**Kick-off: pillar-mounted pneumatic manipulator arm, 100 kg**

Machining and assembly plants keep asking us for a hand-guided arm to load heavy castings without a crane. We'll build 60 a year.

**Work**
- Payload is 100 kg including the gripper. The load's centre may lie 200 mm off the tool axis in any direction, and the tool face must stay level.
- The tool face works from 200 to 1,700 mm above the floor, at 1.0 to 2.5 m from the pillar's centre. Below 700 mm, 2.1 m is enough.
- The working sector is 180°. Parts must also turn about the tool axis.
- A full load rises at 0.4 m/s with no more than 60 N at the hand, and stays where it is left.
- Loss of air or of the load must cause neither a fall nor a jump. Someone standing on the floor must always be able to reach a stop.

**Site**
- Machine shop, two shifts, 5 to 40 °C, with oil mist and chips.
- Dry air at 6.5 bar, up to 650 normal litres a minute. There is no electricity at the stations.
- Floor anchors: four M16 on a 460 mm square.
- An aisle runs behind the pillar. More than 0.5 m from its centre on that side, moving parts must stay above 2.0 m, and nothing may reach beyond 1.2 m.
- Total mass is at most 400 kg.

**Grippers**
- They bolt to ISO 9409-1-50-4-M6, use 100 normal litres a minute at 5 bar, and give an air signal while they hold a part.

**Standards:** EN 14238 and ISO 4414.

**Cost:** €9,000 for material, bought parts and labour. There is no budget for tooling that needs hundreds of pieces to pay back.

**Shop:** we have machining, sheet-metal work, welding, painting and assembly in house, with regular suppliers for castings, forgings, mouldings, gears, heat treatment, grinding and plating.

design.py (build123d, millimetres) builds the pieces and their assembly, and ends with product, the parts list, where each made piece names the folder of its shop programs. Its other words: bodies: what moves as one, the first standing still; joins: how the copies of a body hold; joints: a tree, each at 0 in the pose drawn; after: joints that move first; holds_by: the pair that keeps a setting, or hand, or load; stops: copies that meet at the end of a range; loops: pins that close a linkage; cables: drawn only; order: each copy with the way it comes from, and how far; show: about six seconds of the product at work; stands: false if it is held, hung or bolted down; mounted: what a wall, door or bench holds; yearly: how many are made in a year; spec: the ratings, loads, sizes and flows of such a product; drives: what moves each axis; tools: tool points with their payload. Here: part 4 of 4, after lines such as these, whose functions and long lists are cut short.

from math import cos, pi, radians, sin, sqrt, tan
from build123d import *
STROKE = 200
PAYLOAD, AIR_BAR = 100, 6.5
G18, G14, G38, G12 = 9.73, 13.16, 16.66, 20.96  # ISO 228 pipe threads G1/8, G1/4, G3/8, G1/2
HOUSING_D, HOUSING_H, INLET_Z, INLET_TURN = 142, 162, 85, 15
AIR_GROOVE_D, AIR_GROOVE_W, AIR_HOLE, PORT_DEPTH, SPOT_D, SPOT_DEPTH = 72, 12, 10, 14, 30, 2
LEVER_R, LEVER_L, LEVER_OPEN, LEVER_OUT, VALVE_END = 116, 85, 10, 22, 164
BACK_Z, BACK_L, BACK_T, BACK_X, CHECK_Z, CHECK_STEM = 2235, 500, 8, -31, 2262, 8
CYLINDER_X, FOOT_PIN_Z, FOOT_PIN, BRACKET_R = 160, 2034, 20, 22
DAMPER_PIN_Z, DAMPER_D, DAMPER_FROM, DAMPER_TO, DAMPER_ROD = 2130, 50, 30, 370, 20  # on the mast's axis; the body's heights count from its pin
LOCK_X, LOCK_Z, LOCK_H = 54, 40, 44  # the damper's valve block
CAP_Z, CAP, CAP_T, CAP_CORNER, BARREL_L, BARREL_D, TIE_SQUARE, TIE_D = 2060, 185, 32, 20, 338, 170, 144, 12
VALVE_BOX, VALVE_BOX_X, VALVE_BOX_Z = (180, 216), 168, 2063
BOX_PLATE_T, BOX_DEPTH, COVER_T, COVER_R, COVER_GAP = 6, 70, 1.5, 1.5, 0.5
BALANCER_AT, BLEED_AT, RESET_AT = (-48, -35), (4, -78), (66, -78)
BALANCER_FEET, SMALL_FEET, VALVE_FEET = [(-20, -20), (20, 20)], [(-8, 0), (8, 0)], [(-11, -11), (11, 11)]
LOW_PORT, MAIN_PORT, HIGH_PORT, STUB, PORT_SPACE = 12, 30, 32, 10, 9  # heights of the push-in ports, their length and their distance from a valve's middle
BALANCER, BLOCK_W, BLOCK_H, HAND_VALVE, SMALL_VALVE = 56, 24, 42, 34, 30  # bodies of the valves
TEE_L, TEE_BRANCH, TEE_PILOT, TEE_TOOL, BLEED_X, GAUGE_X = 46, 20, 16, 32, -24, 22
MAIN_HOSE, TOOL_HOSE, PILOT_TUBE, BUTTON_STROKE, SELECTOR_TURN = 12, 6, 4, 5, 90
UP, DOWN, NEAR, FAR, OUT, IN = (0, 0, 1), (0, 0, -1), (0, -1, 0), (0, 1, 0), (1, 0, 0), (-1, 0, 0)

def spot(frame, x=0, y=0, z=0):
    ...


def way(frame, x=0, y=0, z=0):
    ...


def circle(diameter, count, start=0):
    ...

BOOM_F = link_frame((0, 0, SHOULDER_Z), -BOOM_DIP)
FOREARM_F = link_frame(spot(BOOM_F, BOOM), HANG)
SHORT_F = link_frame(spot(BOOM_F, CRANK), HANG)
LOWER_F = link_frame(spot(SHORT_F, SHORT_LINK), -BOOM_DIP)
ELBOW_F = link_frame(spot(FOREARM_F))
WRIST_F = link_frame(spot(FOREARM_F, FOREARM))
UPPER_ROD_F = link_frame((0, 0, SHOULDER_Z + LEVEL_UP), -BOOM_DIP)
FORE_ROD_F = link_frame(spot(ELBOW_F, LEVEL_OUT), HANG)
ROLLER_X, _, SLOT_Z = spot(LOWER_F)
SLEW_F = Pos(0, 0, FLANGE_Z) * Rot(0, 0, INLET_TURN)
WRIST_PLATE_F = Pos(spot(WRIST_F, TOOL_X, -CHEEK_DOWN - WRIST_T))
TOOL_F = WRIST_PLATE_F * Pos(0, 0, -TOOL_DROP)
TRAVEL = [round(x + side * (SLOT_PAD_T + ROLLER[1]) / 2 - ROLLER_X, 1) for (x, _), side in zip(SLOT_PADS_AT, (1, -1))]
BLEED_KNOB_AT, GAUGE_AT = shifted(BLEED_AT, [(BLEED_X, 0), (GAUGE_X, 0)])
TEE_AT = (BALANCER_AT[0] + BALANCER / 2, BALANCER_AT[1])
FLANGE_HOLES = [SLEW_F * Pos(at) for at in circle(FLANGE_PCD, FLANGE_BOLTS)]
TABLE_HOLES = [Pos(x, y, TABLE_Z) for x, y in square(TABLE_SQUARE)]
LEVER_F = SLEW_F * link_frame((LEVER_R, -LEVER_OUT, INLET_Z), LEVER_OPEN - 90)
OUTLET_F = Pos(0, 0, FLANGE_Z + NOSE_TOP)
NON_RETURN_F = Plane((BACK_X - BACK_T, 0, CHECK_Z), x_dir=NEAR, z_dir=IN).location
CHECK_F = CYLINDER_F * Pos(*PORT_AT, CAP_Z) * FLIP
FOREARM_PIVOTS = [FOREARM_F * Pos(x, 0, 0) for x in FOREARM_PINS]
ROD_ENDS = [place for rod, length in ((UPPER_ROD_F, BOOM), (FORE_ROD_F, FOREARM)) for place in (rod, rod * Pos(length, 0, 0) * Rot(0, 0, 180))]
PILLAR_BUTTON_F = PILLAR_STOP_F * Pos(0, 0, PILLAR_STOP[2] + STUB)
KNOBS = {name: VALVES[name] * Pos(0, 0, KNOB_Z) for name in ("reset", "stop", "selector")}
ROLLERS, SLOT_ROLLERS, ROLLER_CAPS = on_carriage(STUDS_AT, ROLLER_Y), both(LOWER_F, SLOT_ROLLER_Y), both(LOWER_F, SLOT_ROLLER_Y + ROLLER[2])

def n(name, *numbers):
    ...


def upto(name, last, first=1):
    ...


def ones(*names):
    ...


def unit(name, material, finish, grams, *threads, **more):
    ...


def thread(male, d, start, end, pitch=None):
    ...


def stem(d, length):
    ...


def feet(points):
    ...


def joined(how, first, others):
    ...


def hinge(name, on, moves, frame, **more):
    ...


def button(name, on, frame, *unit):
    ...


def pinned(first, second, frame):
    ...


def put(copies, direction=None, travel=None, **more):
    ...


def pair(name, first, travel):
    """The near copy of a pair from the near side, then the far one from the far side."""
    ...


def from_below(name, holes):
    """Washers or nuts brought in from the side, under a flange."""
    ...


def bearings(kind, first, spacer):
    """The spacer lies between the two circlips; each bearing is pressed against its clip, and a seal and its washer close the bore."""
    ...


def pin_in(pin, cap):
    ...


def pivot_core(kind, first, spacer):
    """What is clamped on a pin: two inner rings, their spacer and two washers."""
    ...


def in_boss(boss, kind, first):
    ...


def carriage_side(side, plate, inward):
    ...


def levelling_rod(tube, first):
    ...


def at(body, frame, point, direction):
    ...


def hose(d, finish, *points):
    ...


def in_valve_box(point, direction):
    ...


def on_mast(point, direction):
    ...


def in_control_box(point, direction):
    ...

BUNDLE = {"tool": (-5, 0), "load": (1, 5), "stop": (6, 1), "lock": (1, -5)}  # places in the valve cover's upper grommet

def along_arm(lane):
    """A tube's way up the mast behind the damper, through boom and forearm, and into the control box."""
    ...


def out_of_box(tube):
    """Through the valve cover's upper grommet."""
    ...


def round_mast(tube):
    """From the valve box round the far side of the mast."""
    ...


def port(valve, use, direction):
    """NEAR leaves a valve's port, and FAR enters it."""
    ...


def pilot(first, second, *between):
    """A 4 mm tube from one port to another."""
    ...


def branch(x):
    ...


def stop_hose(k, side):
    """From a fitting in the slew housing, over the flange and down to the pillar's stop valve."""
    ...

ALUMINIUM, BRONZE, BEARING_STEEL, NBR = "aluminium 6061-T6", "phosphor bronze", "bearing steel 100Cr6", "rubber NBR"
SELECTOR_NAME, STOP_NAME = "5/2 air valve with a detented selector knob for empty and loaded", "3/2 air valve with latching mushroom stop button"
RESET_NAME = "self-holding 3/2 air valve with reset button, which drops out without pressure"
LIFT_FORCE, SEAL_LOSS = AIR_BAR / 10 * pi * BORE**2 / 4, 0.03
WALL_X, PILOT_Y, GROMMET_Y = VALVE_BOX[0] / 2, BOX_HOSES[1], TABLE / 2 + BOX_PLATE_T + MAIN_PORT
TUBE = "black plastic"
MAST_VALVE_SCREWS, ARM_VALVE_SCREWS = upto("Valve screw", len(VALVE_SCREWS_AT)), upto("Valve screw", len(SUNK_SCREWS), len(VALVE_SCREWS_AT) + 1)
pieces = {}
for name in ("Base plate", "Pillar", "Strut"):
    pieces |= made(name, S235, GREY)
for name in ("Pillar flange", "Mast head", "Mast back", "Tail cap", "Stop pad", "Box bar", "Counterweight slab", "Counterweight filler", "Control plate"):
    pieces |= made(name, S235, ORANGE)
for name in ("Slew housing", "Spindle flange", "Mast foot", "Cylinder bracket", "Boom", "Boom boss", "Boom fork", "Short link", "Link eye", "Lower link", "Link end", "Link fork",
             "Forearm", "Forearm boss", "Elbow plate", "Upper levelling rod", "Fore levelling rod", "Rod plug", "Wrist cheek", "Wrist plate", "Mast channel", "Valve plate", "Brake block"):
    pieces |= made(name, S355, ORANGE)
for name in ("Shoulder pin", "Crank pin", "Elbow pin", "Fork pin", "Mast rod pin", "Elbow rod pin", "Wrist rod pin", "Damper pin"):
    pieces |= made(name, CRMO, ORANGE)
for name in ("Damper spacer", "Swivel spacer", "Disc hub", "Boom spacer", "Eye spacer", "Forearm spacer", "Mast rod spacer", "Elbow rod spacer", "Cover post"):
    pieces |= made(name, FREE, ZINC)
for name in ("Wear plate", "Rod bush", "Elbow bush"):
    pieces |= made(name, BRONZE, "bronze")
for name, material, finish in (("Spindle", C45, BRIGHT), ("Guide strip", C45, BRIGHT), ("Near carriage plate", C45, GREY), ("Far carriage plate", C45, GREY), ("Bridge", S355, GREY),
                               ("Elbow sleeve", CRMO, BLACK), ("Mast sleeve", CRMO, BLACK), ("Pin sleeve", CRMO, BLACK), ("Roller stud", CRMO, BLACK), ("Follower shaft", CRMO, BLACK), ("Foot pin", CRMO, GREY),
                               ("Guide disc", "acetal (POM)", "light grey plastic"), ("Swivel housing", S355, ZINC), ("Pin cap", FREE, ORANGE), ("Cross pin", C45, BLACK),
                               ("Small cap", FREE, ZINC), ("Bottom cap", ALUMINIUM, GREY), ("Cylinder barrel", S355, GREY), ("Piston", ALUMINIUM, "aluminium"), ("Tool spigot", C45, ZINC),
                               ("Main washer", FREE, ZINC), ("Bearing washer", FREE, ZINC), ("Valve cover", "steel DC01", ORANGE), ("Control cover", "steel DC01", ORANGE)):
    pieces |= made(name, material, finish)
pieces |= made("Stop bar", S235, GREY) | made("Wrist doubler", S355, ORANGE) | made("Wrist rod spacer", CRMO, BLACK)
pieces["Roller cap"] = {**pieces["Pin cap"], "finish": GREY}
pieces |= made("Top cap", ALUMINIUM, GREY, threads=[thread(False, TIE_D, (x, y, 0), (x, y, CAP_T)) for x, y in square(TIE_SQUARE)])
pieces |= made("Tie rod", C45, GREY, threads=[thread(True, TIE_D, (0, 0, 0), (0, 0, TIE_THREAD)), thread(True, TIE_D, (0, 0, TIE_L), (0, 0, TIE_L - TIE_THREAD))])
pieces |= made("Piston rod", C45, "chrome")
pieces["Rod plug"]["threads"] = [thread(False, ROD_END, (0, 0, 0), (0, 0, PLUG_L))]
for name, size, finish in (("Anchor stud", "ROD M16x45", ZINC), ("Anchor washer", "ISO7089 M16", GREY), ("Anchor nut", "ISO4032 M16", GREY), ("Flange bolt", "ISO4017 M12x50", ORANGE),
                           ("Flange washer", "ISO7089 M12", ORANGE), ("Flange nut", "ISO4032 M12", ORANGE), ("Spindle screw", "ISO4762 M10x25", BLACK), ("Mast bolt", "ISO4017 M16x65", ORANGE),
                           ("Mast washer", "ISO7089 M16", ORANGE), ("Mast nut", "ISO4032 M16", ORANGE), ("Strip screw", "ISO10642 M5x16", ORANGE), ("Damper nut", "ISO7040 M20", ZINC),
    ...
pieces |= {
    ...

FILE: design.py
    "Non-return valve": unit("non-return air valve for 12 mm hose, with inlet tap and M8 mounting stem", "brass CW617N", "brass", 210, stem(CHECK_STEM, BACK_T)),
    "Blocking valve": unit("pilot-operated 2/2 blocking valve G3/8, banjo type, with cylinder tap", "brass CW617N", "nickel", 110, stem(G38, 10)),
    "Vent silencer": unit("sintered silencer G1/4", "sintered bronze", "bronze", 14, stem(G14, 8)),
    "Balancing valve": unit("air-piloted 1:1 relieving precision regulator G3/8 with silencer, 10 bar", "aluminium A380", "aluminium", 480, *feet(BALANCER_FEET),
                            thread(False, G38, (BALANCER / 2, 0, MAIN_PORT), (BALANCER / 2 - PORT_DEPTH, 0, MAIN_PORT))),
    "Air distributor": unit("push-in distributor G3/8, 12 mm with a 6 mm and a 4 mm branch", "brass CW617N", "nickel", 70, stem(G38, 9)),
    "No-load regulator": unit("relieving precision regulator for 4 mm tube, 0.1 to 4 bar, with locking knob", "aluminium A380", "black plastic", 150, *feet(VALVE_FEET)),
    "Load regulator": unit("relieving precision regulator for 4 mm tube, 0.1 to 6 bar, with locking knob and through port", "aluminium A380", "black plastic", 150, *feet(VALVE_FEET)),
    "Load valve": unit("air-piloted 3/2 valve for 4 mm tube, normally venting, with G1/8 gauge port and 0.3 mm orifice in its inlet", ALUMINIUM, "aluminium", 110, *feet(VALVE_FEET),
                       thread(False, G18, (0, 0, BLOCK_H), (0, 0, BLOCK_H - 10))),
    "Shuttle valve": unit("shuttle valve for 4 mm tube", ALUMINIUM, "aluminium", 70, *feet(SMALL_FEET)),
    "Delay valve": unit("3/2 on-delay valve for 4 mm tube, 0.25 to 5 s, which vents at once", ALUMINIUM, "aluminium", 90, *feet(SMALL_FEET)),
    "Bleed valve": unit("needle bleed valve for 4 mm tube, with 0.8 mm orifice and G1/8 gauge port", ALUMINIUM, "aluminium", 150, *feet(SMALL_FEET),
                        thread(False, G18, (GAUGE_X, 0, MAIN_PORT), (GAUGE_X, 0, MAIN_PORT - 10))),
    "Pressure gauge": unit("pressure gauge 40 mm, 0 to 10 bar, G1/8", "brass CW617N", "black plastic", 70, stem(G18, 7)),
    "Sequence valve": unit("adjustable 3/2 pressure sequence valve for 4 mm tube, 2 to 8 bar", ALUMINIUM, "aluminium", 90, *feet(SMALL_FEET)),
    "Gripper coupling": unit("keyed four-way air socket: 6 mm with non-return valve, 4 mm self-sealing, two of 4 mm open", ALUMINIUM, "nickel", 160, *feet(VALVE_FEET)),
    "Reset valve": unit(RESET_NAME, "aluminium A380", "dark grey plastic", 120, *feet(VALVE_FEET)),
    "Reset button": unit(RESET_NAME, "PA6", "blue plastic", 5),
    "Selector valve": unit(SELECTOR_NAME, "aluminium A380", "dark grey plastic", 120, *feet(VALVE_FEET)),
    "Selector knob": unit(SELECTOR_NAME, "PA6", "black plastic", 12),
    "Stop valve": unit(STOP_NAME, "aluminium A380", "yellow plastic", 120, *feet(VALVE_FEET)),
    "Stop button": unit(STOP_NAME, "PA6", "red plastic", 18),
}

product = {
    "name": "Pillar-mounted pneumatic manipulator arm (pantograph balancer), 100 kg",
    "yearly": 60,
    "pieces": pieces,
    "stands": False,
    # The anchors are bonded 125 deep in the floor; only what stands above it is drawn
    "mounted": ["Base plate-1", *upto("Anchor stud", 4)],
    "bodies": {
        "pillar": ones("Base plate", "Pillar"),
        "air lever": ones("Ball valve lever"),
        "pillar stop": ones("Pillar stop button"),
        "mast": [*ones("Spindle", "Spindle locknut", "Spindle flange", "Brake block", "Brake pad", "Brake disc springs", "Brake screw", "Mast foot", "Mast head", "Eye bolt", "Mast back",
                       "Cylinder bracket", "Outlet elbow", "Non-return valve", "Damper body", "Damper ball", "Damper pin", "Bottom cap", "Top cap", "Cylinder barrel", "Rod bush", "Rod wiper",
                       "Vent silencer", "Blocking valve", "Foot pin", "Shoulder pin", "Pin cap", "Mast rod pin", "Rod end ball", "Valve plate", "Valve cover", "Balancing valve",
                       "Air distributor", "No-load regulator", "Shuttle valve", "Sequence valve", "Delay valve", "Reset valve", "Bleed valve", "Pressure gauge"),
                 *[copy for name in ("Slew bearing cone", "Mast channel", "Cap O-ring", "Mast rod spacer", "Damper spacer", "Mast sleeve", "Valve plate screw", "Cover grommet", "Cover post",
                                     "Cover screw") for copy in upto(name, 2)],
                 *[copy for name in ("Mast bolt", "Mast washer", "Mast nut", "Guide strip", "Tie rod", "Tie washer", "Tie nut") for copy in upto(name, 4)],
                 *upto("Spindle screw", 8), *upto("Strip screw", 12), *MAST_VALVE_SCREWS, *n("Small cap", 1, 5, 6), *n("Locked pin screw", 1, 6, 10, 11),
                 *pivot_core("Main", 1, "Boom spacer-1")],
        "carriage": [*ones("Near carriage plate", "Far carriage plate", "Cross pin", "Rod nut", "Bridge", "Damper rod", "Damper nut", "Piston", "Piston seal", "Piston guide ring", "Piston rod",
                           "Piston O-ring", "Piston washer", "Piston nut"), *upto("End buffer", 2), *upto("Bridge dowel", 4), *upto("Wear plate", 2), *upto("Carriage screw", 8),
                     *[copy for name in ("Roller stud", "Track roller inner ring", "Slot pad", "Spherical washer", "Spherical seat") for copy in upto(name, 4)]],
        **{f"guide roller {k}": n("Track roller", k) for k in (1, 2, 3, 4)},
        **{f"slot roller {k}": n("Slot roller", k) for k in (1, 2)},
        "short link": [*ones("Crank pin", "Follower shaft"), "Pin cap-2", *n("Locked pin screw", 2, 12, 13), *pivot_core("Main", 3, "Boom spacer-2"), *pivot_core("Pivot", 1, "Eye spacer-1"),
                       *[copy for name in ("Short link", "Disc hub", "Drag spring", "Guide disc", "Slot roller inner ring", "Roller cap") for copy in upto(name, 2)]],
        "boom": [*ones("Boom", "Tail cap", "Tube grommet", "Counterweight dowel", "Elbow pin"), *upto("Main bearing outer ring", 4), *upto("Main circlip", 4), *upto("Main seal", 4),
                 *[copy for name in ("Boom boss", "Boom fork", "Counterweight slab", "Counterweight filler", "Counterweight screw") for copy in upto(name, 2)],
                 *ones("Stop pad", "Link buffer"), *upto("Elbow sleeve", 2), "Pin cap-3", "Locked pin screw-3", *pivot_core("Pivot", 3, "Forearm spacer-1")],
        "lower link": [*ones("Lower link", "Link eye", "Link end", "Fork pin"), *upto("Link fork", 2), *upto("Pivot bearing outer ring", 2), "Pin cap-4", "Locked pin screw-4",
                       *upto("Pivot circlip", 2), *upto("Pivot seal", 2), *n("Pin sleeve", 1, 2), *pivot_core("Pivot", 5, "Forearm spacer-2")],
        "forearm": [*ones("Forearm", "Control plate", "Control cover", "Selector valve", "Stop valve", "Load regulator", "Load valve", "Gripper coupling", "Edge guard"), "Tube grommet-2",
                    *upto("Forearm boss", 3), *upto("Pivot bearing outer ring", 8, 3), *upto("Pivot circlip", 8, 3), *upto("Pivot seal", 8, 3), *upto("Box bar", 2),
                    *upto("Control plate screw", 4), *ARM_VALVE_SCREWS, "Pressure gauge-2", "Delay valve-2", *n("Cover post", 3, 4), *n("Cover screw", 3, 4)],
        "selector": ones("Selector knob"),
        "stop button": ones("Stop button"),
        "reset button": ones("Reset button"),
        "elbow plates": [*upto("Elbow plate", 2), *upto("Elbow bush", 2), *upto("Elbow rod pin", 2), *upto("Elbow rod spacer", 4), *n("Rod end ball", 2, 3), *n("Small cap", 2, 3),
                         *n("Locked pin screw", 7, 8)],
        "upper rod": ["Upper levelling rod-1", *n("Rod plug", 1, 2), *n("Rod locknut", 1, 2), *n("Rod washer", 1, 2), *n("Rod end", 1, 2)],
        "fore rod": ["Fore levelling rod-1", *n("Rod plug", 3, 4), *n("Rod locknut", 3, 4), *n("Rod washer", 3, 4), *n("Rod end", 3, 4)],
        "wrist": [*ones("Wrist plate", "Swivel housing", "Wrist rod pin"), *upto("Swivel screw", 4), *upto("Swivel bearing outer ring", 2), *upto("Wrist cheek", 2), *upto("Wrist rod spacer", 2),
                  *upto("Wrist doubler", 2), "Fork pin-2", "Rod end ball-4", "Pin cap-5", "Small cap-4", *n("Locked pin screw", 5, 9), *n("Pin sleeve", 3, 4), *pivot_core("Pivot", 7, "Forearm spacer-3")],
        "tool": [*ones("Tool spigot", "Swivel spacer", "Tab washer", "Swivel locknut"), *upto("Swivel bearing inner ring", 2)],
    },
    "joins": [
        # All welds are MAG fillet or butt welds; their beads are not drawn
        # The screws of pins, carriage, swivel and counterweight and the rod nut go in with thread locker, and the spindle screws are class 12.9
        # Rod nut and damper nut are only run up to their spherical washers, which stay free to rock; the counterweight's screws take 60 N m, which the boom's walls bear
        # The mast rod's spacers are faced to suit the welded gap; they are drawn and programmed at their nominal size
        *joined("weld", "Pillar-1", [*ones("Base plate", "Pillar flange", "Stop bar"), *upto("Strut", 4)]), *joined("weld", "Base plate-1", upto("Strut", 4)),
        *[join for channel in upto("Mast channel", 2) for join in joined("weld", channel, ones("Mast foot", "Mast head", "Mast back", "Cylinder bracket"))],
        ["Cylinder bracket-1", "Mast foot-1", "weld"], ["Spindle flange-1", "Brake block-1", "weld"],
        ["Counterweight slab-2", "Counterweight filler-1", "weld"], ["Counterweight slab-1", "Counterweight filler-2", "weld"],
        *joined("weld", "Boom-1", ["Tail cap-1", "Stop pad-1", *upto("Boom boss", 2), *upto("Boom fork", 2)]),
        *joined("weld", "Lower link-1", ones("Link eye", "Link end")), *joined("weld", "Link end-1", upto("Link fork", 2)),
        *joined("weld", "Forearm-1", [*upto("Forearm boss", 3), *upto("Box bar", 2)]), *joined("weld", "Wrist plate-1", upto("Wrist cheek", 2)),
        ["Wrist cheek-2", "Wrist doubler-2", "weld"], ["Wrist cheek-1", "Wrist doubler-1", "weld"],
        *joined("weld", "Upper levelling rod-1", n("Rod plug", 1, 2)), *joined("weld", "Fore levelling rod-1", n("Rod plug", 3, 4)),
        *joined("press", "Slew housing-1", [*upto("Slew bearing cup", 2), "Slew seal-1"]),
        *joined("press", "Top cap-1", ones("Rod bush", "Rod wiper")), *joined("glue", "Piston-1", upto("End buffer", 2)), *joined("press", "Bridge-1", upto("Bridge dowel", 4)),
        *joined("glue", "Near carriage plate-1", n("Slot pad", 1, 2)), *joined("glue", "Far carriage plate-1", n("Slot pad", 3, 4)), ["Forearm-1", "Edge guard-1", "glue"],
        *in_boss("Boom boss-1", "Main", 1), *in_boss("Boom boss-2", "Main", 3), *in_boss("Link eye-1", "Pivot", 1),
        *[join for k in (1, 2, 3) for join in in_boss(f"Forearm boss-{k}", "Pivot", 2 * k + 1)],
        *[[f"{fork}-{k}", f"{sleeve}-{first + k}", "press"] for k in (1, 2) for fork, sleeve, first in
          (("Mast channel", "Mast sleeve", 0), ("Link fork", "Pin sleeve", 0), ("Wrist cheek", "Pin sleeve", 2), ("Wrist cheek", "Wrist rod spacer", 0),
           ("Boom fork", "Elbow sleeve", 0), ("Elbow plate", "Elbow bush", 0))],
        *joined("press", "Swivel housing-1", upto("Swivel bearing outer ring", 2)),
    ],
    "joints": [
        # The pillar is set plumb within 1 mm a metre, on shims and grout that are not drawn
        hinge("slew", "pillar", "mast", SLEW_F, holds_by=ones("Brake pad", "Slew housing")),
        {"name": "lift", "type": "slide", "on": "mast", "moves": "carriage", "at": (CYLINDER_X, 0, SLOT_Z), "axis": UP, "range": [0, STROKE]},
        # The counterweight balances the reach, and the guide discs' drag holds it against the sag of pillar, mast and arm
        {"name": "reach", "type": "turn-slide", "on": "carriage", "moves": "short link", "at": spot(LOWER_F), "axis": OUT, "about": NEAR, "range": TRAVEL,
         "holds_by": ones("Guide disc", "Near carriage plate"), "after": {"lift": STROKE / 2}},
        # In the lowest 59 mm of lift the link buffer ends the reach early, at 102 on the bottom stop; a range can't say so
        # The next seven hinges don't turn all round: they follow lift and reach, the boom from 32 down to 40 up, the forearm from 28 inward to 39 outward
        hinge("shoulder", "mast", "boom", BOOM_F),
        hinge("elbow", "boom", "forearm", FOREARM_F),
        hinge("wrist", "forearm", "wrist", WRIST_F),
        hinge("follower", "short link", "lower link", LOWER_F),
        hinge("elbow plates", "boom", "elbow plates", ELBOW_F),
        hinge("upper rod", "mast", "upper rod", UPPER_ROD_F),
        hinge("fore rod", "elbow plates", "fore rod", FORE_ROD_F),
        hinge("tool swivel", "wrist", "tool", WRIST_PLATE_F),
        *[hinge(f"guide roller {k}", "carriage", f"guide roller {k}", ROLLERS[k - 1]) for k in (1, 2, 3, 4)],
        *[hinge(f"slot roller {k}", "short link", f"slot roller {k}", SLOT_ROLLERS[k - 1]) for k in (1, 2)],
        hinge("air lever", "pillar", "air lever", LEVER_F, range=[-LEVER_OPEN, 90 - LEVER_OPEN], holds_by=ones("Ball valve", "Ball valve lever")),
        hinge("selector", "forearm", "selector", KNOBS["selector"], range=[0, SELECTOR_TURN], holds_by=ones("Selector valve", "Selector knob")),
        button("stop button", "forearm", KNOBS["stop"], "Stop valve", "Stop button"),
        button("pillar stop", "pillar", PILLAR_BUTTON_F, "Pillar stop valve", "Pillar stop button"),
        button("reset button", "mast", KNOBS["reset"], "Reset valve", "Reset button"),
    ],
    "loops": [pinned("short link", "boom", SHORT_F), pinned("lower link", "forearm", FOREARM_PIVOTS[1]), pinned("upper rod", "elbow plates", ROD_ENDS[1]), pinned("fore rod", "wrist", ROD_ENDS[3])],
    "stops": [{"joint": "lift", "at": 0, "between": ["End buffer-1", "Bottom cap-1"]}, {"joint": "lift", "at": STROKE, "between": ["End buffer-2", "Top cap-1"]},
              {"joint": "reach.slide", "at": TRAVEL[0], "between": ["Slot roller-1", "Slot pad-1"]}, {"joint": "reach.slide", "at": TRAVEL[1], "between": ["Slot roller-1", "Slot pad-2"]}],
    # The brake is the damper, which locks the carriage to the mast on oil, up and down, whenever the stop line is vented or the carriage passes 60 mm/s
    "drives": [{"joint": "lift", "by": ["Cylinder barrel-1", "Piston-1"], "rated": int(LIFT_FORCE * (1 - SEAL_LOSS)), "peak": int(LIFT_FORCE), "speed": 45, "brake": True}],
    "tools": [{"on": "Tool spigot-1", "at": spot(TOOL_F), "payload_kg": PAYLOAD}],
    # The only supply is dry shop air, 6.5 bar at the coupling, up to 650 normal litres a minute; the blue hose goes on to the building's filter. There are no electrics.
    # Air only balances: the hand moves the load, and where it lets go, the seals' friction holds it. No pressure is trapped or sensed.
    # Main line, 12 mm: ball valve, the pillar's stop valve, slew union, outlet elbow, non-return valve, distributor, balancing valve, blocking valve, cylinder.
    # Balance, 4 mm: the balancing valve follows the higher of two set pressures, through the shuttle valve. The no-load regulator's (1.1 bar, more with a gripper) is always there.
    # The load regulator's (5.5 bar for 100 kg) comes through the load valve, over 2.5 s, and only while the gripper reports a part and the selector stands at loaded.
    # With either gone, the cylinder is back at the no-load pressure in about 1 s. At empty, the selector hands the signal back to the gripper, 2 s late through the second
    # delay valve, as its permission to open.
    # Gripper air, 6 mm: from the distributor straight to the coupling, 100 normal litres a minute at 5.6 bar or more. The gripper must keep its hold without air.
    # Stop line, 4 mm: inlet of the non-return valve, through port of the load regulator, stop valve, sequence valve, reset valve; from there to the blocking valve, and through
    # the first delay valve to the damper's lock. The stop on the forearm, the stop on the pillar, a stop on the gripper's handle (at the coupling's tap), the ball valve, a burst tube
    # or a supply under 5.7 bar vents it: the damper locks and the cylinder is shut. Reset, on the valve box, opens the cylinder to the pressure that suits what then hangs
    # on the arm, and frees the damper 4 s later. If the load is lost or the selector turned in mid-air, the damper locks by its speed until air and load match again.
    # Without air, the damper's bypass and the bleed valve lower the load and empty the cylinder; the gauge on the valve box shows what is left in it.
    "cables": [
        hose(MAIN_HOSE, "#4f86b0 plastic", at("pillar", SLEW_F, (VALVE_END, 0, INLET_Z), OUT), at("pillar", SLEW_F, (420, 0, INLET_Z - 25), (1, 0, -0.12)),
             at("pillar", SLEW_F, (650, 0, INLET_Z - 40), OUT)),
        stop_hose(0, -1), stop_hose(1, 1),
        hose(MAIN_HOSE, "#3f6b4a plastic", at("mast", OUTLET_F, (-30, 0, 19), IN), on_mast((-92, 0, 2100), (-0.35, 0, 1)), at("mast", NON_RETURN_F, (0, -38, 68), FAR)),
        hose(MAIN_HOSE, TUBE, at("mast", NON_RETURN_F, (0, -38, 44), NEAR), on_mast((-88, 90, 2120), (0.2, 1, -1)), on_mast((20, GROMMET_Y, 2035), (1, 0, -0.25)),
             in_valve_box((WALL_X + 10, TEE_AT[1], MAIN_PORT), IN), in_valve_box((TEE_AT[0] + TEE_L, TEE_AT[1], MAIN_PORT), IN)),
        hose(MAIN_HOSE, TUBE, in_valve_box((*BALANCER_AT, -BOX_PLATE_T - STUB), DOWN), at("mast", CHECK_F, (0, -22, CAP_Z - VALVE_BOX_Z - BALANCER_AT[1]), FAR)),
        # Gripper air
        hose(TOOL_HOSE, TUBE, branch(TEE_TOOL), in_valve_box((50, PILOT_Y + BUNDLE["tool"][0], MAIN_PORT), OUT), *round_mast("tool"), *along_arm("tool"),
             in_control_box((-35, 8, 50), OUT), in_control_box((48, -5, 48), (1, 0, -0.2)), port("coupling", "air", FAR)),
        # Balance
        hose(PILOT_TUBE, TUBE, branch(TEE_PILOT), in_valve_box((-33, 20, 24), (-1, 0.3, -0.15)), port("no-load", "in", FAR)),
        pilot(("no-load", "out"), ("shuttle", "empty"), in_valve_box((-46, 38, HIGH_PORT), OUT), in_valve_box((-29, 55, HIGH_PORT), FAR)),
        hose(PILOT_TUBE, TUBE, port("shuttle", "out", NEAR), in_valve_box((BALANCER_AT[0], BALANCER_AT[1] + BALANCER / 2 + STUB, LOW_PORT), NEAR)),
        pilot(("regulator", "out"), ("load", "in"), in_control_box((-13.5, -7, HIGH_PORT), OUT)),
        hose(PILOT_TUBE, TUBE, port("shuttle", "loaded", NEAR), in_valve_box((25, 30, 40), OUT), *round_mast("load"), *along_arm("load"),
             in_control_box((-40, -3, 44), OUT), in_control_box((2, -3, 44), OUT), port("load", "out", FAR)),
        # The gripper's signals
        pilot(("coupling", "gripped"), ("selector", "gripped"), in_control_box((45, 6, LOW_PORT), IN)),
        pilot(("selector", "loaded"), ("load", "pilot")),
        pilot(("selector", "release"), ("release", "in"), in_control_box((-18, 6, 22), (-1, 0, -0.3))),
        pilot(("release", "out"), ("coupling", "release"), in_control_box((-22, 12, 37), (1, 0, 0.2)), in_control_box((46, 7, 36), (1, 0, -0.2))),
        # Stop line
        hose(PILOT_TUBE, TUBE, at("mast", NON_RETURN_F, (21, 0, 68), OUT), on_mast((-104, -52, 2215), (0.1, 0, -1)), on_mast((-72, -36, 2135), (0.8, 0.6, 0)), *along_arm("supply"),
             in_control_box((-68, -8, 25), (1, 0, 0.7)), port("regulator", "in", FAR)),
        pilot(("regulator", "through"), ("stop", "in"), in_control_box((-8, -5, 21), OUT), in_control_box((41, -5, 21), OUT)),
        pilot(("stop", "tap"), ("coupling", "stop")),
        hose(PILOT_TUBE, TUBE, port("sequence", "in", NEAR), in_valve_box((78, PILOT_Y + BUNDLE["stop"][0], MAIN_PORT + BUNDLE["stop"][1]), OUT), *round_mast("stop"), *along_arm("stop"),
             in_control_box((-35, -1, 58), OUT), in_control_box((0, -11, 58), OUT), in_control_box((45, -7, 37), (1, 0, -0.4)), port("stop", "out", FAR)),
        pilot(("sequence", "out"), ("reset", "in")),
        pilot(("reset", "out"), ("delay", "in")),
        hose(PILOT_TUBE, TUBE, port("delay", "out", NEAR), in_valve_box((52, 33, 24), (1, -0.25, 0)), *out_of_box("lock"), on_mast((LOCK_X - 2, 100, 2096), NEAR),
             on_mast((LOCK_X, 40, 2112), (0, -1, 0.4)), on_mast((LOCK_X, 0, DAMPER_PIN_Z + LOCK_Z - STUB), UP)),
        hose(PILOT_TUBE, TUBE, in_valve_box((*RESET_AT, -BOX_PLATE_T - STUB), DOWN), on_mast((135, 50, 1990), (1, -0.3, 0.1)), on_mast((192, 30, 2000), (1, -0.5, 0.3)),
             at("mast", CHECK_F, (0, -18, 47), FAR)),
        hose(PILOT_TUBE, TUBE, at("mast", CHECK_F, (0, -18, 14), NEAR), on_mast((236, 22, 2028), (0.3, 0.5, -1)), on_mast((214, 52, 1990), (-1, 0.5, -0.4)),
             in_valve_box((*BLEED_KNOB_AT, -BOX_PLATE_T - STUB), UP)),
    ],
    "order": [
        put("Base plate-1"), put("Pillar-1", UP, 50), *[put(n("Strut", k + 1), (*at_45, 1), 100) for k, at_45 in enumerate(circle(2, 4))], put("Pillar flange-1", UP, 30),
        put("Stop bar-1", way(SLEW_F, y=1), 20), put(upto("Anchor stud", 4), UP, 60), put(upto("Anchor washer", 4), UP, 50), put(upto("Anchor nut", 4), UP, 50),
        {"group": "slew unit", "steps": [
            put("Slew housing-1"), put(upto("Union O-ring", 2), UP, 120), put(ones("Slew bearing cup", "Slew bearing cone"), UP, 60), put(["Slew bearing cup-2", "Slew bearing cone-2"], DOWN, 50),
            put("Slew seal-1", UP, 30), put("Spindle-1", UP, 200), put("Spindle locknut-1", DOWN, 30), put(upto("Grease nipple", 2), way(SLEW_F, y=1), 20)]},
        put("@slew unit", UP, 50), put(upto("Flange bolt", 6), UP, 70), *from_below("Flange washer", FLANGE_HOLES), *from_below("Flange nut", FLANGE_HOLES),
        put(ones("Ball valve", "Ball valve lever"), way(SLEW_F, 1), 40), put("Hose coupling-1", way(SLEW_F, 1), 30), put(upto("Housing fitting", 2), way(SLEW_F, y=1), 50),
        put(ones("Pillar stop valve", "Pillar stop button"), way(SLEW_F, y=1), 20), put(upto("Pillar stop screw", 2), way(SLEW_F, y=1), 70),
        {"group": "spindle flange", "steps": [put("Spindle flange-1"), put("Brake block-1", DOWN, 20), put("Brake screw-1", FAR, 50), put("Brake disc springs-1", NEAR, 30),
                                             put("Brake pad-1", NEAR, 30)]},
        put("@spindle flange", UP, 90), put(upto("Spindle screw", 8), UP, 50),
        {"group": "mast", "steps": [
            put("Mast foot-1"), put("Cylinder bracket-1", UP, 50), *pair("Mast channel", 1, 80), put("Mast back-1", IN, 40), put("Mast head-1", UP, 40),
            *[put(n("Guide strip", k), NEAR if k < 3 else FAR, 50) for k in (1, 2, 3, 4)], put(n("Strip screw", 1, 2, 3, 10, 11, 12), IN, 20), put(upto("Strip screw", 9, 4), OUT, 20),
            put("Eye bolt-1", UP, 40)]},
        put("@mast", UP, 50), put(upto("Mast bolt", 4), UP, 80), *from_below("Mast washer", TABLE_HOLES), *from_below("Mast nut", TABLE_HOLES),
        put("Outlet elbow-1", path=[(0, 0, 20), (-80, 0, 0)]), put("Non-return valve-1", IN, 30), put(ones("Damper body", "Damper ball", "Damper rod"), OUT, 100),
        put(upto("Damper spacer", 2), IN, 70), *pin_in("Damper pin-1", "Small cap-6"), *[put(n(name, 3), path=[(0, 0, 90), (80, 0, 0)]) for name in ("Spherical seat", "Spherical washer")],
        {"group": "bridge", "steps": [put("Bridge-1"), put(n("Bridge dowel", 1, 2), NEAR, 30), put(n("Bridge dowel", 3, 4), FAR, 30)]},
        put("@bridge", path=[(0, 0, 80), (80, 0, 0)]), *[put(copy, path=[(0, 0, 50), (80, 0, 0)]) for copy in ("Spherical washer-4", "Spherical seat-4", "Damper nut-1")],
        {"group": "piston", "steps": [
            put("Piston rod-1"), put("Piston O-ring-1", DOWN, 60), put("Piston-1", DOWN, 80), put("Piston washer-1", DOWN, 50), put("Piston nut-1", DOWN, 50),
            put("Piston seal-1", DOWN, 30), put("Piston guide ring-1", UP, 40), put("End buffer-1", DOWN, 20), put("End buffer-2", UP, 400)]},
        {"group": "bottom cap", "steps": [put("Bottom cap-1"), put("Cap O-ring-1", UP, 20), put("Blocking valve-1", DOWN, 30)]},
        {"group": "cylinder", "steps": [
            put("Top cap-1"), put("Rod bush-1", DOWN, 60), put("Rod wiper-1", UP, 20), put("Cap O-ring-2", DOWN, 50), put("Vent silencer-1", UP, 20), put("@piston", DOWN, 180),
            put("Cylinder barrel-1", DOWN, 360), put(upto("Tie rod", 4), DOWN, 50), put("@bottom cap", DOWN, 70), put(upto("Tie washer", 4), DOWN, 30), put(upto("Tie nut", 4), DOWN, 30),
            *[put(copy, UP, 80) for copy in ("Spherical seat-1", "Spherical washer-1", "Cross pin-1", "Spherical washer-2", "Spherical seat-2", "Rod nut-1")]]},
        put("@cylinder", OUT, 200), *pin_in("Foot pin-1", "Small cap-5"),
        {"group": "boom", "steps": [
            put("Boom-1"), put(upto("Boom boss", 2), NEAR, 70), *pair("Boom fork", 1, 20), put("Tail cap-1", way(BOOM_F, -1), 20), put("Stop pad-1", way(BOOM_F, y=-1), 20),
            *bearings("Main", 1, "Boom spacer-1"), *bearings("Main", 3, "Boom spacer-2"), put(ones("Tube grommet", "Link buffer"), way(BOOM_F, y=-1), 20)]},
        put("@boom", way(BOOM_F, 1), 1050), *pair("Mast sleeve", 1, 60), *pin_in("Shoulder pin-1", "Pin cap-1"),
        {"group": "lower link", "steps": [
            put("Lower link-1"), put("Link eye-1", way(LOWER_F, -1), 20), put("Link end-1", way(LOWER_F, 1), 20), *pair("Link fork", 1, 20), *bearings("Pivot", 1, "Eye spacer-1")]},
        *pair("Short link", 1, 60), *pin_in("Crank pin-1", "Pin cap-2"), put("@lower link", way(LOWER_F, 1), 150), put("Follower shaft-1", NEAR, 200),
        *pair("Disc hub", 1, 60), *pair("Drag spring", 1, 60), *pair("Guide disc", 1, 60),
        put(ones("Slot roller inner ring", "Slot roller"), NEAR, 30), put(["Slot roller inner ring-2", "Slot roller-2"], FAR, 30),
        *pair("Roller cap", 1, 20), *pair("Locked pin screw", 12, 30),
        *carriage_side(0, "Near carriage plate-1", FAR), *carriage_side(1, "Far carriage plate-1", NEAR),
        {"group": "forearm", "steps": [
            put("Forearm-1"), put(upto("Forearm boss", 3), NEAR, 60), put(upto("Box bar", 2), FAR, 20),
            *[step for k in (1, 2, 3) for step in bearings("Pivot", 2 * k + 1, f"Forearm spacer-{k}")], put("Tube grommet-2", FAR, 30), put("Edge guard-1", way(FOREARM_F, -1), 20)]},
        put("@forearm", OUT, 150), *pair("Pin sleeve", 1, 20), *pin_in("Fork pin-1", "Pin cap-4"), *pair("Elbow sleeve", 1, 20),
        {"group": "near elbow plate", "steps": [put("Elbow plate-1"), put("Elbow bush-1", FAR, 20)]}, put("@near elbow plate", NEAR, 30),
        {"group": "far elbow plate", "steps": [put("Elbow plate-2"), put("Elbow bush-2", NEAR, 20)]}, put("@far elbow plate", FAR, 30),
        *pin_in("Elbow pin-1", "Pin cap-3"),

        {"group": "swivel", "steps": [
            put("Swivel housing-1"), put(ones("Swivel bearing inner ring", "Swivel bearing outer ring"), UP, 20), put("Swivel spacer-1", DOWN, 60),
            put(["Swivel bearing inner ring-2", "Swivel bearing outer ring-2"], DOWN, 20), put("Tool spigot-1", DOWN, 80), put("Tab washer-1", UP, 20), put("Swivel locknut-1", UP, 20)]},
        {"group": "wrist", "steps": [put("Wrist plate-1"), put(upto("Wrist cheek", 2), UP, 30), *pair("Wrist doubler", 1, 20), put("@swivel", DOWN, 40), put(upto("Swivel screw", 4), DOWN, 80)]},
        put("@wrist", IN, 220), *pair("Pin sleeve", 3, 20), *pin_in("Fork pin-2", "Pin cap-5"),
        levelling_rod("Upper levelling rod-1", 1), put("@Upper levelling rod-1", path=[(0, 0, 30), (250, 0, 60)]), put(upto("Mast rod spacer", 2), IN, 70), put(upto("Elbow rod spacer", 2), UP, 60),
        *pin_in("Mast rod pin-1", "Small cap-1"), *pin_in("Elbow rod pin-1", "Small cap-2"),
        levelling_rod("Fore levelling rod-1", 3), put("@Fore levelling rod-1", OUT, 100), put(n("Elbow rod spacer", 3, 4), OUT, 60), *pair("Wrist rod spacer", 1, 40),
        *pin_in("Elbow rod pin-2", "Small cap-3"), *pin_in("Wrist rod pin-1", "Small cap-4"),
        {"group": "far weight", "steps": [put("Counterweight slab-2"), put("Counterweight filler-1", NEAR, 20)]},
        {"group": "near weight", "steps": [put("Counterweight slab-1"), put("Counterweight filler-2", FAR, 20)]},
        put("Counterweight dowel-1", NEAR, 90), put("@far weight", FAR, 80), put("@near weight", NEAR, 80), *pair("Counterweight screw", 1, 150),
        {"group": "valves", "steps": [
            put("Valve plate-1"), put([*ones("Balancing valve", "No-load regulator", "Shuttle valve", "Sequence valve", "Delay valve", "Bleed valve"), *upto("Cover post", 2)], FAR, 40),
            put(ones("Reset valve", "Reset button"), FAR, 40), put(MAST_VALVE_SCREWS, NEAR, 20), put("Air distributor-1", IN, 20), put("Pressure gauge-1", FAR, 20)]},
        put("@valves", FAR, 40), put(upto("Valve plate screw", 2), FAR, 30),
        {"group": "valve cover", "steps": [put("Valve cover-1"), put(upto("Cover grommet", 2), IN, 20)]}, put("@valve cover", FAR, 110), put(upto("Cover screw", 2), FAR, 20),
        {"group": "controls", "steps": [
            put("Control plate-1"), put(ones("Selector valve", "Selector knob"), FAR, 20), put(ones("Stop valve", "Stop button"), FAR, 20), put(n("Cover post", 3, 4), FAR, 20),
            put([*ones("Load regulator", "Load valve", "Gripper coupling"), "Delay valve-2"], FAR, 20), put(ARM_VALVE_SCREWS, NEAR, 20), put("Pressure gauge-2", FAR, 20)]},
        put("@controls", FAR, 30), put(upto("Control plate screw", 4), FAR, 20), put("Control cover-1", FAR, 110), put(n("Cover screw", 3, 4), FAR, 20),
    ],
    "show": [
        {"move": {"air lever": 90 - LEVER_OPEN}, "seconds": 0.4},
        {"move": {"reset button": BUTTON_STROKE}, "seconds": 0.2},
        {"move": {"reset button": 0}, "seconds": 0.2},
        {"move": {"selector": SELECTOR_TURN}, "seconds": 0.3},
        {"move": {"lift": 110, "reach.slide": 0}, "seconds": 2.5, "steady": True},
        {"move": {"slew": -70, "lift": 110, "reach.slide": 120, "tool swivel": 90}, "seconds": 2.5},
        {"move": {"lift": 65, "reach.slide": 120}, "seconds": 1.1, "steady": True},
        {"move": {"selector": 0}, "seconds": 0.3},
    ],
    "spec": {"grams": 350000,
             "loads": [{"on": "Tool spigot-1", "newtons": round(PAYLOAD * 9.81), "way": DOWN, "at": spot(TOOL_F)}, {"in": "Cylinder barrel-1", "bar": AIR_BAR}],
             "flows": [{"of": "air", "bar": AIR_BAR, "in": spot(SLEW_F, VALVE_END - 3, 0, INLET_Z), "out": spot(OUTLET_F, -27, 0, 19), "bore": 6,
                        "open": {"air lever": 90 - LEVER_OPEN}, "shut": {"air lever": -LEVER_OPEN}}]},
}
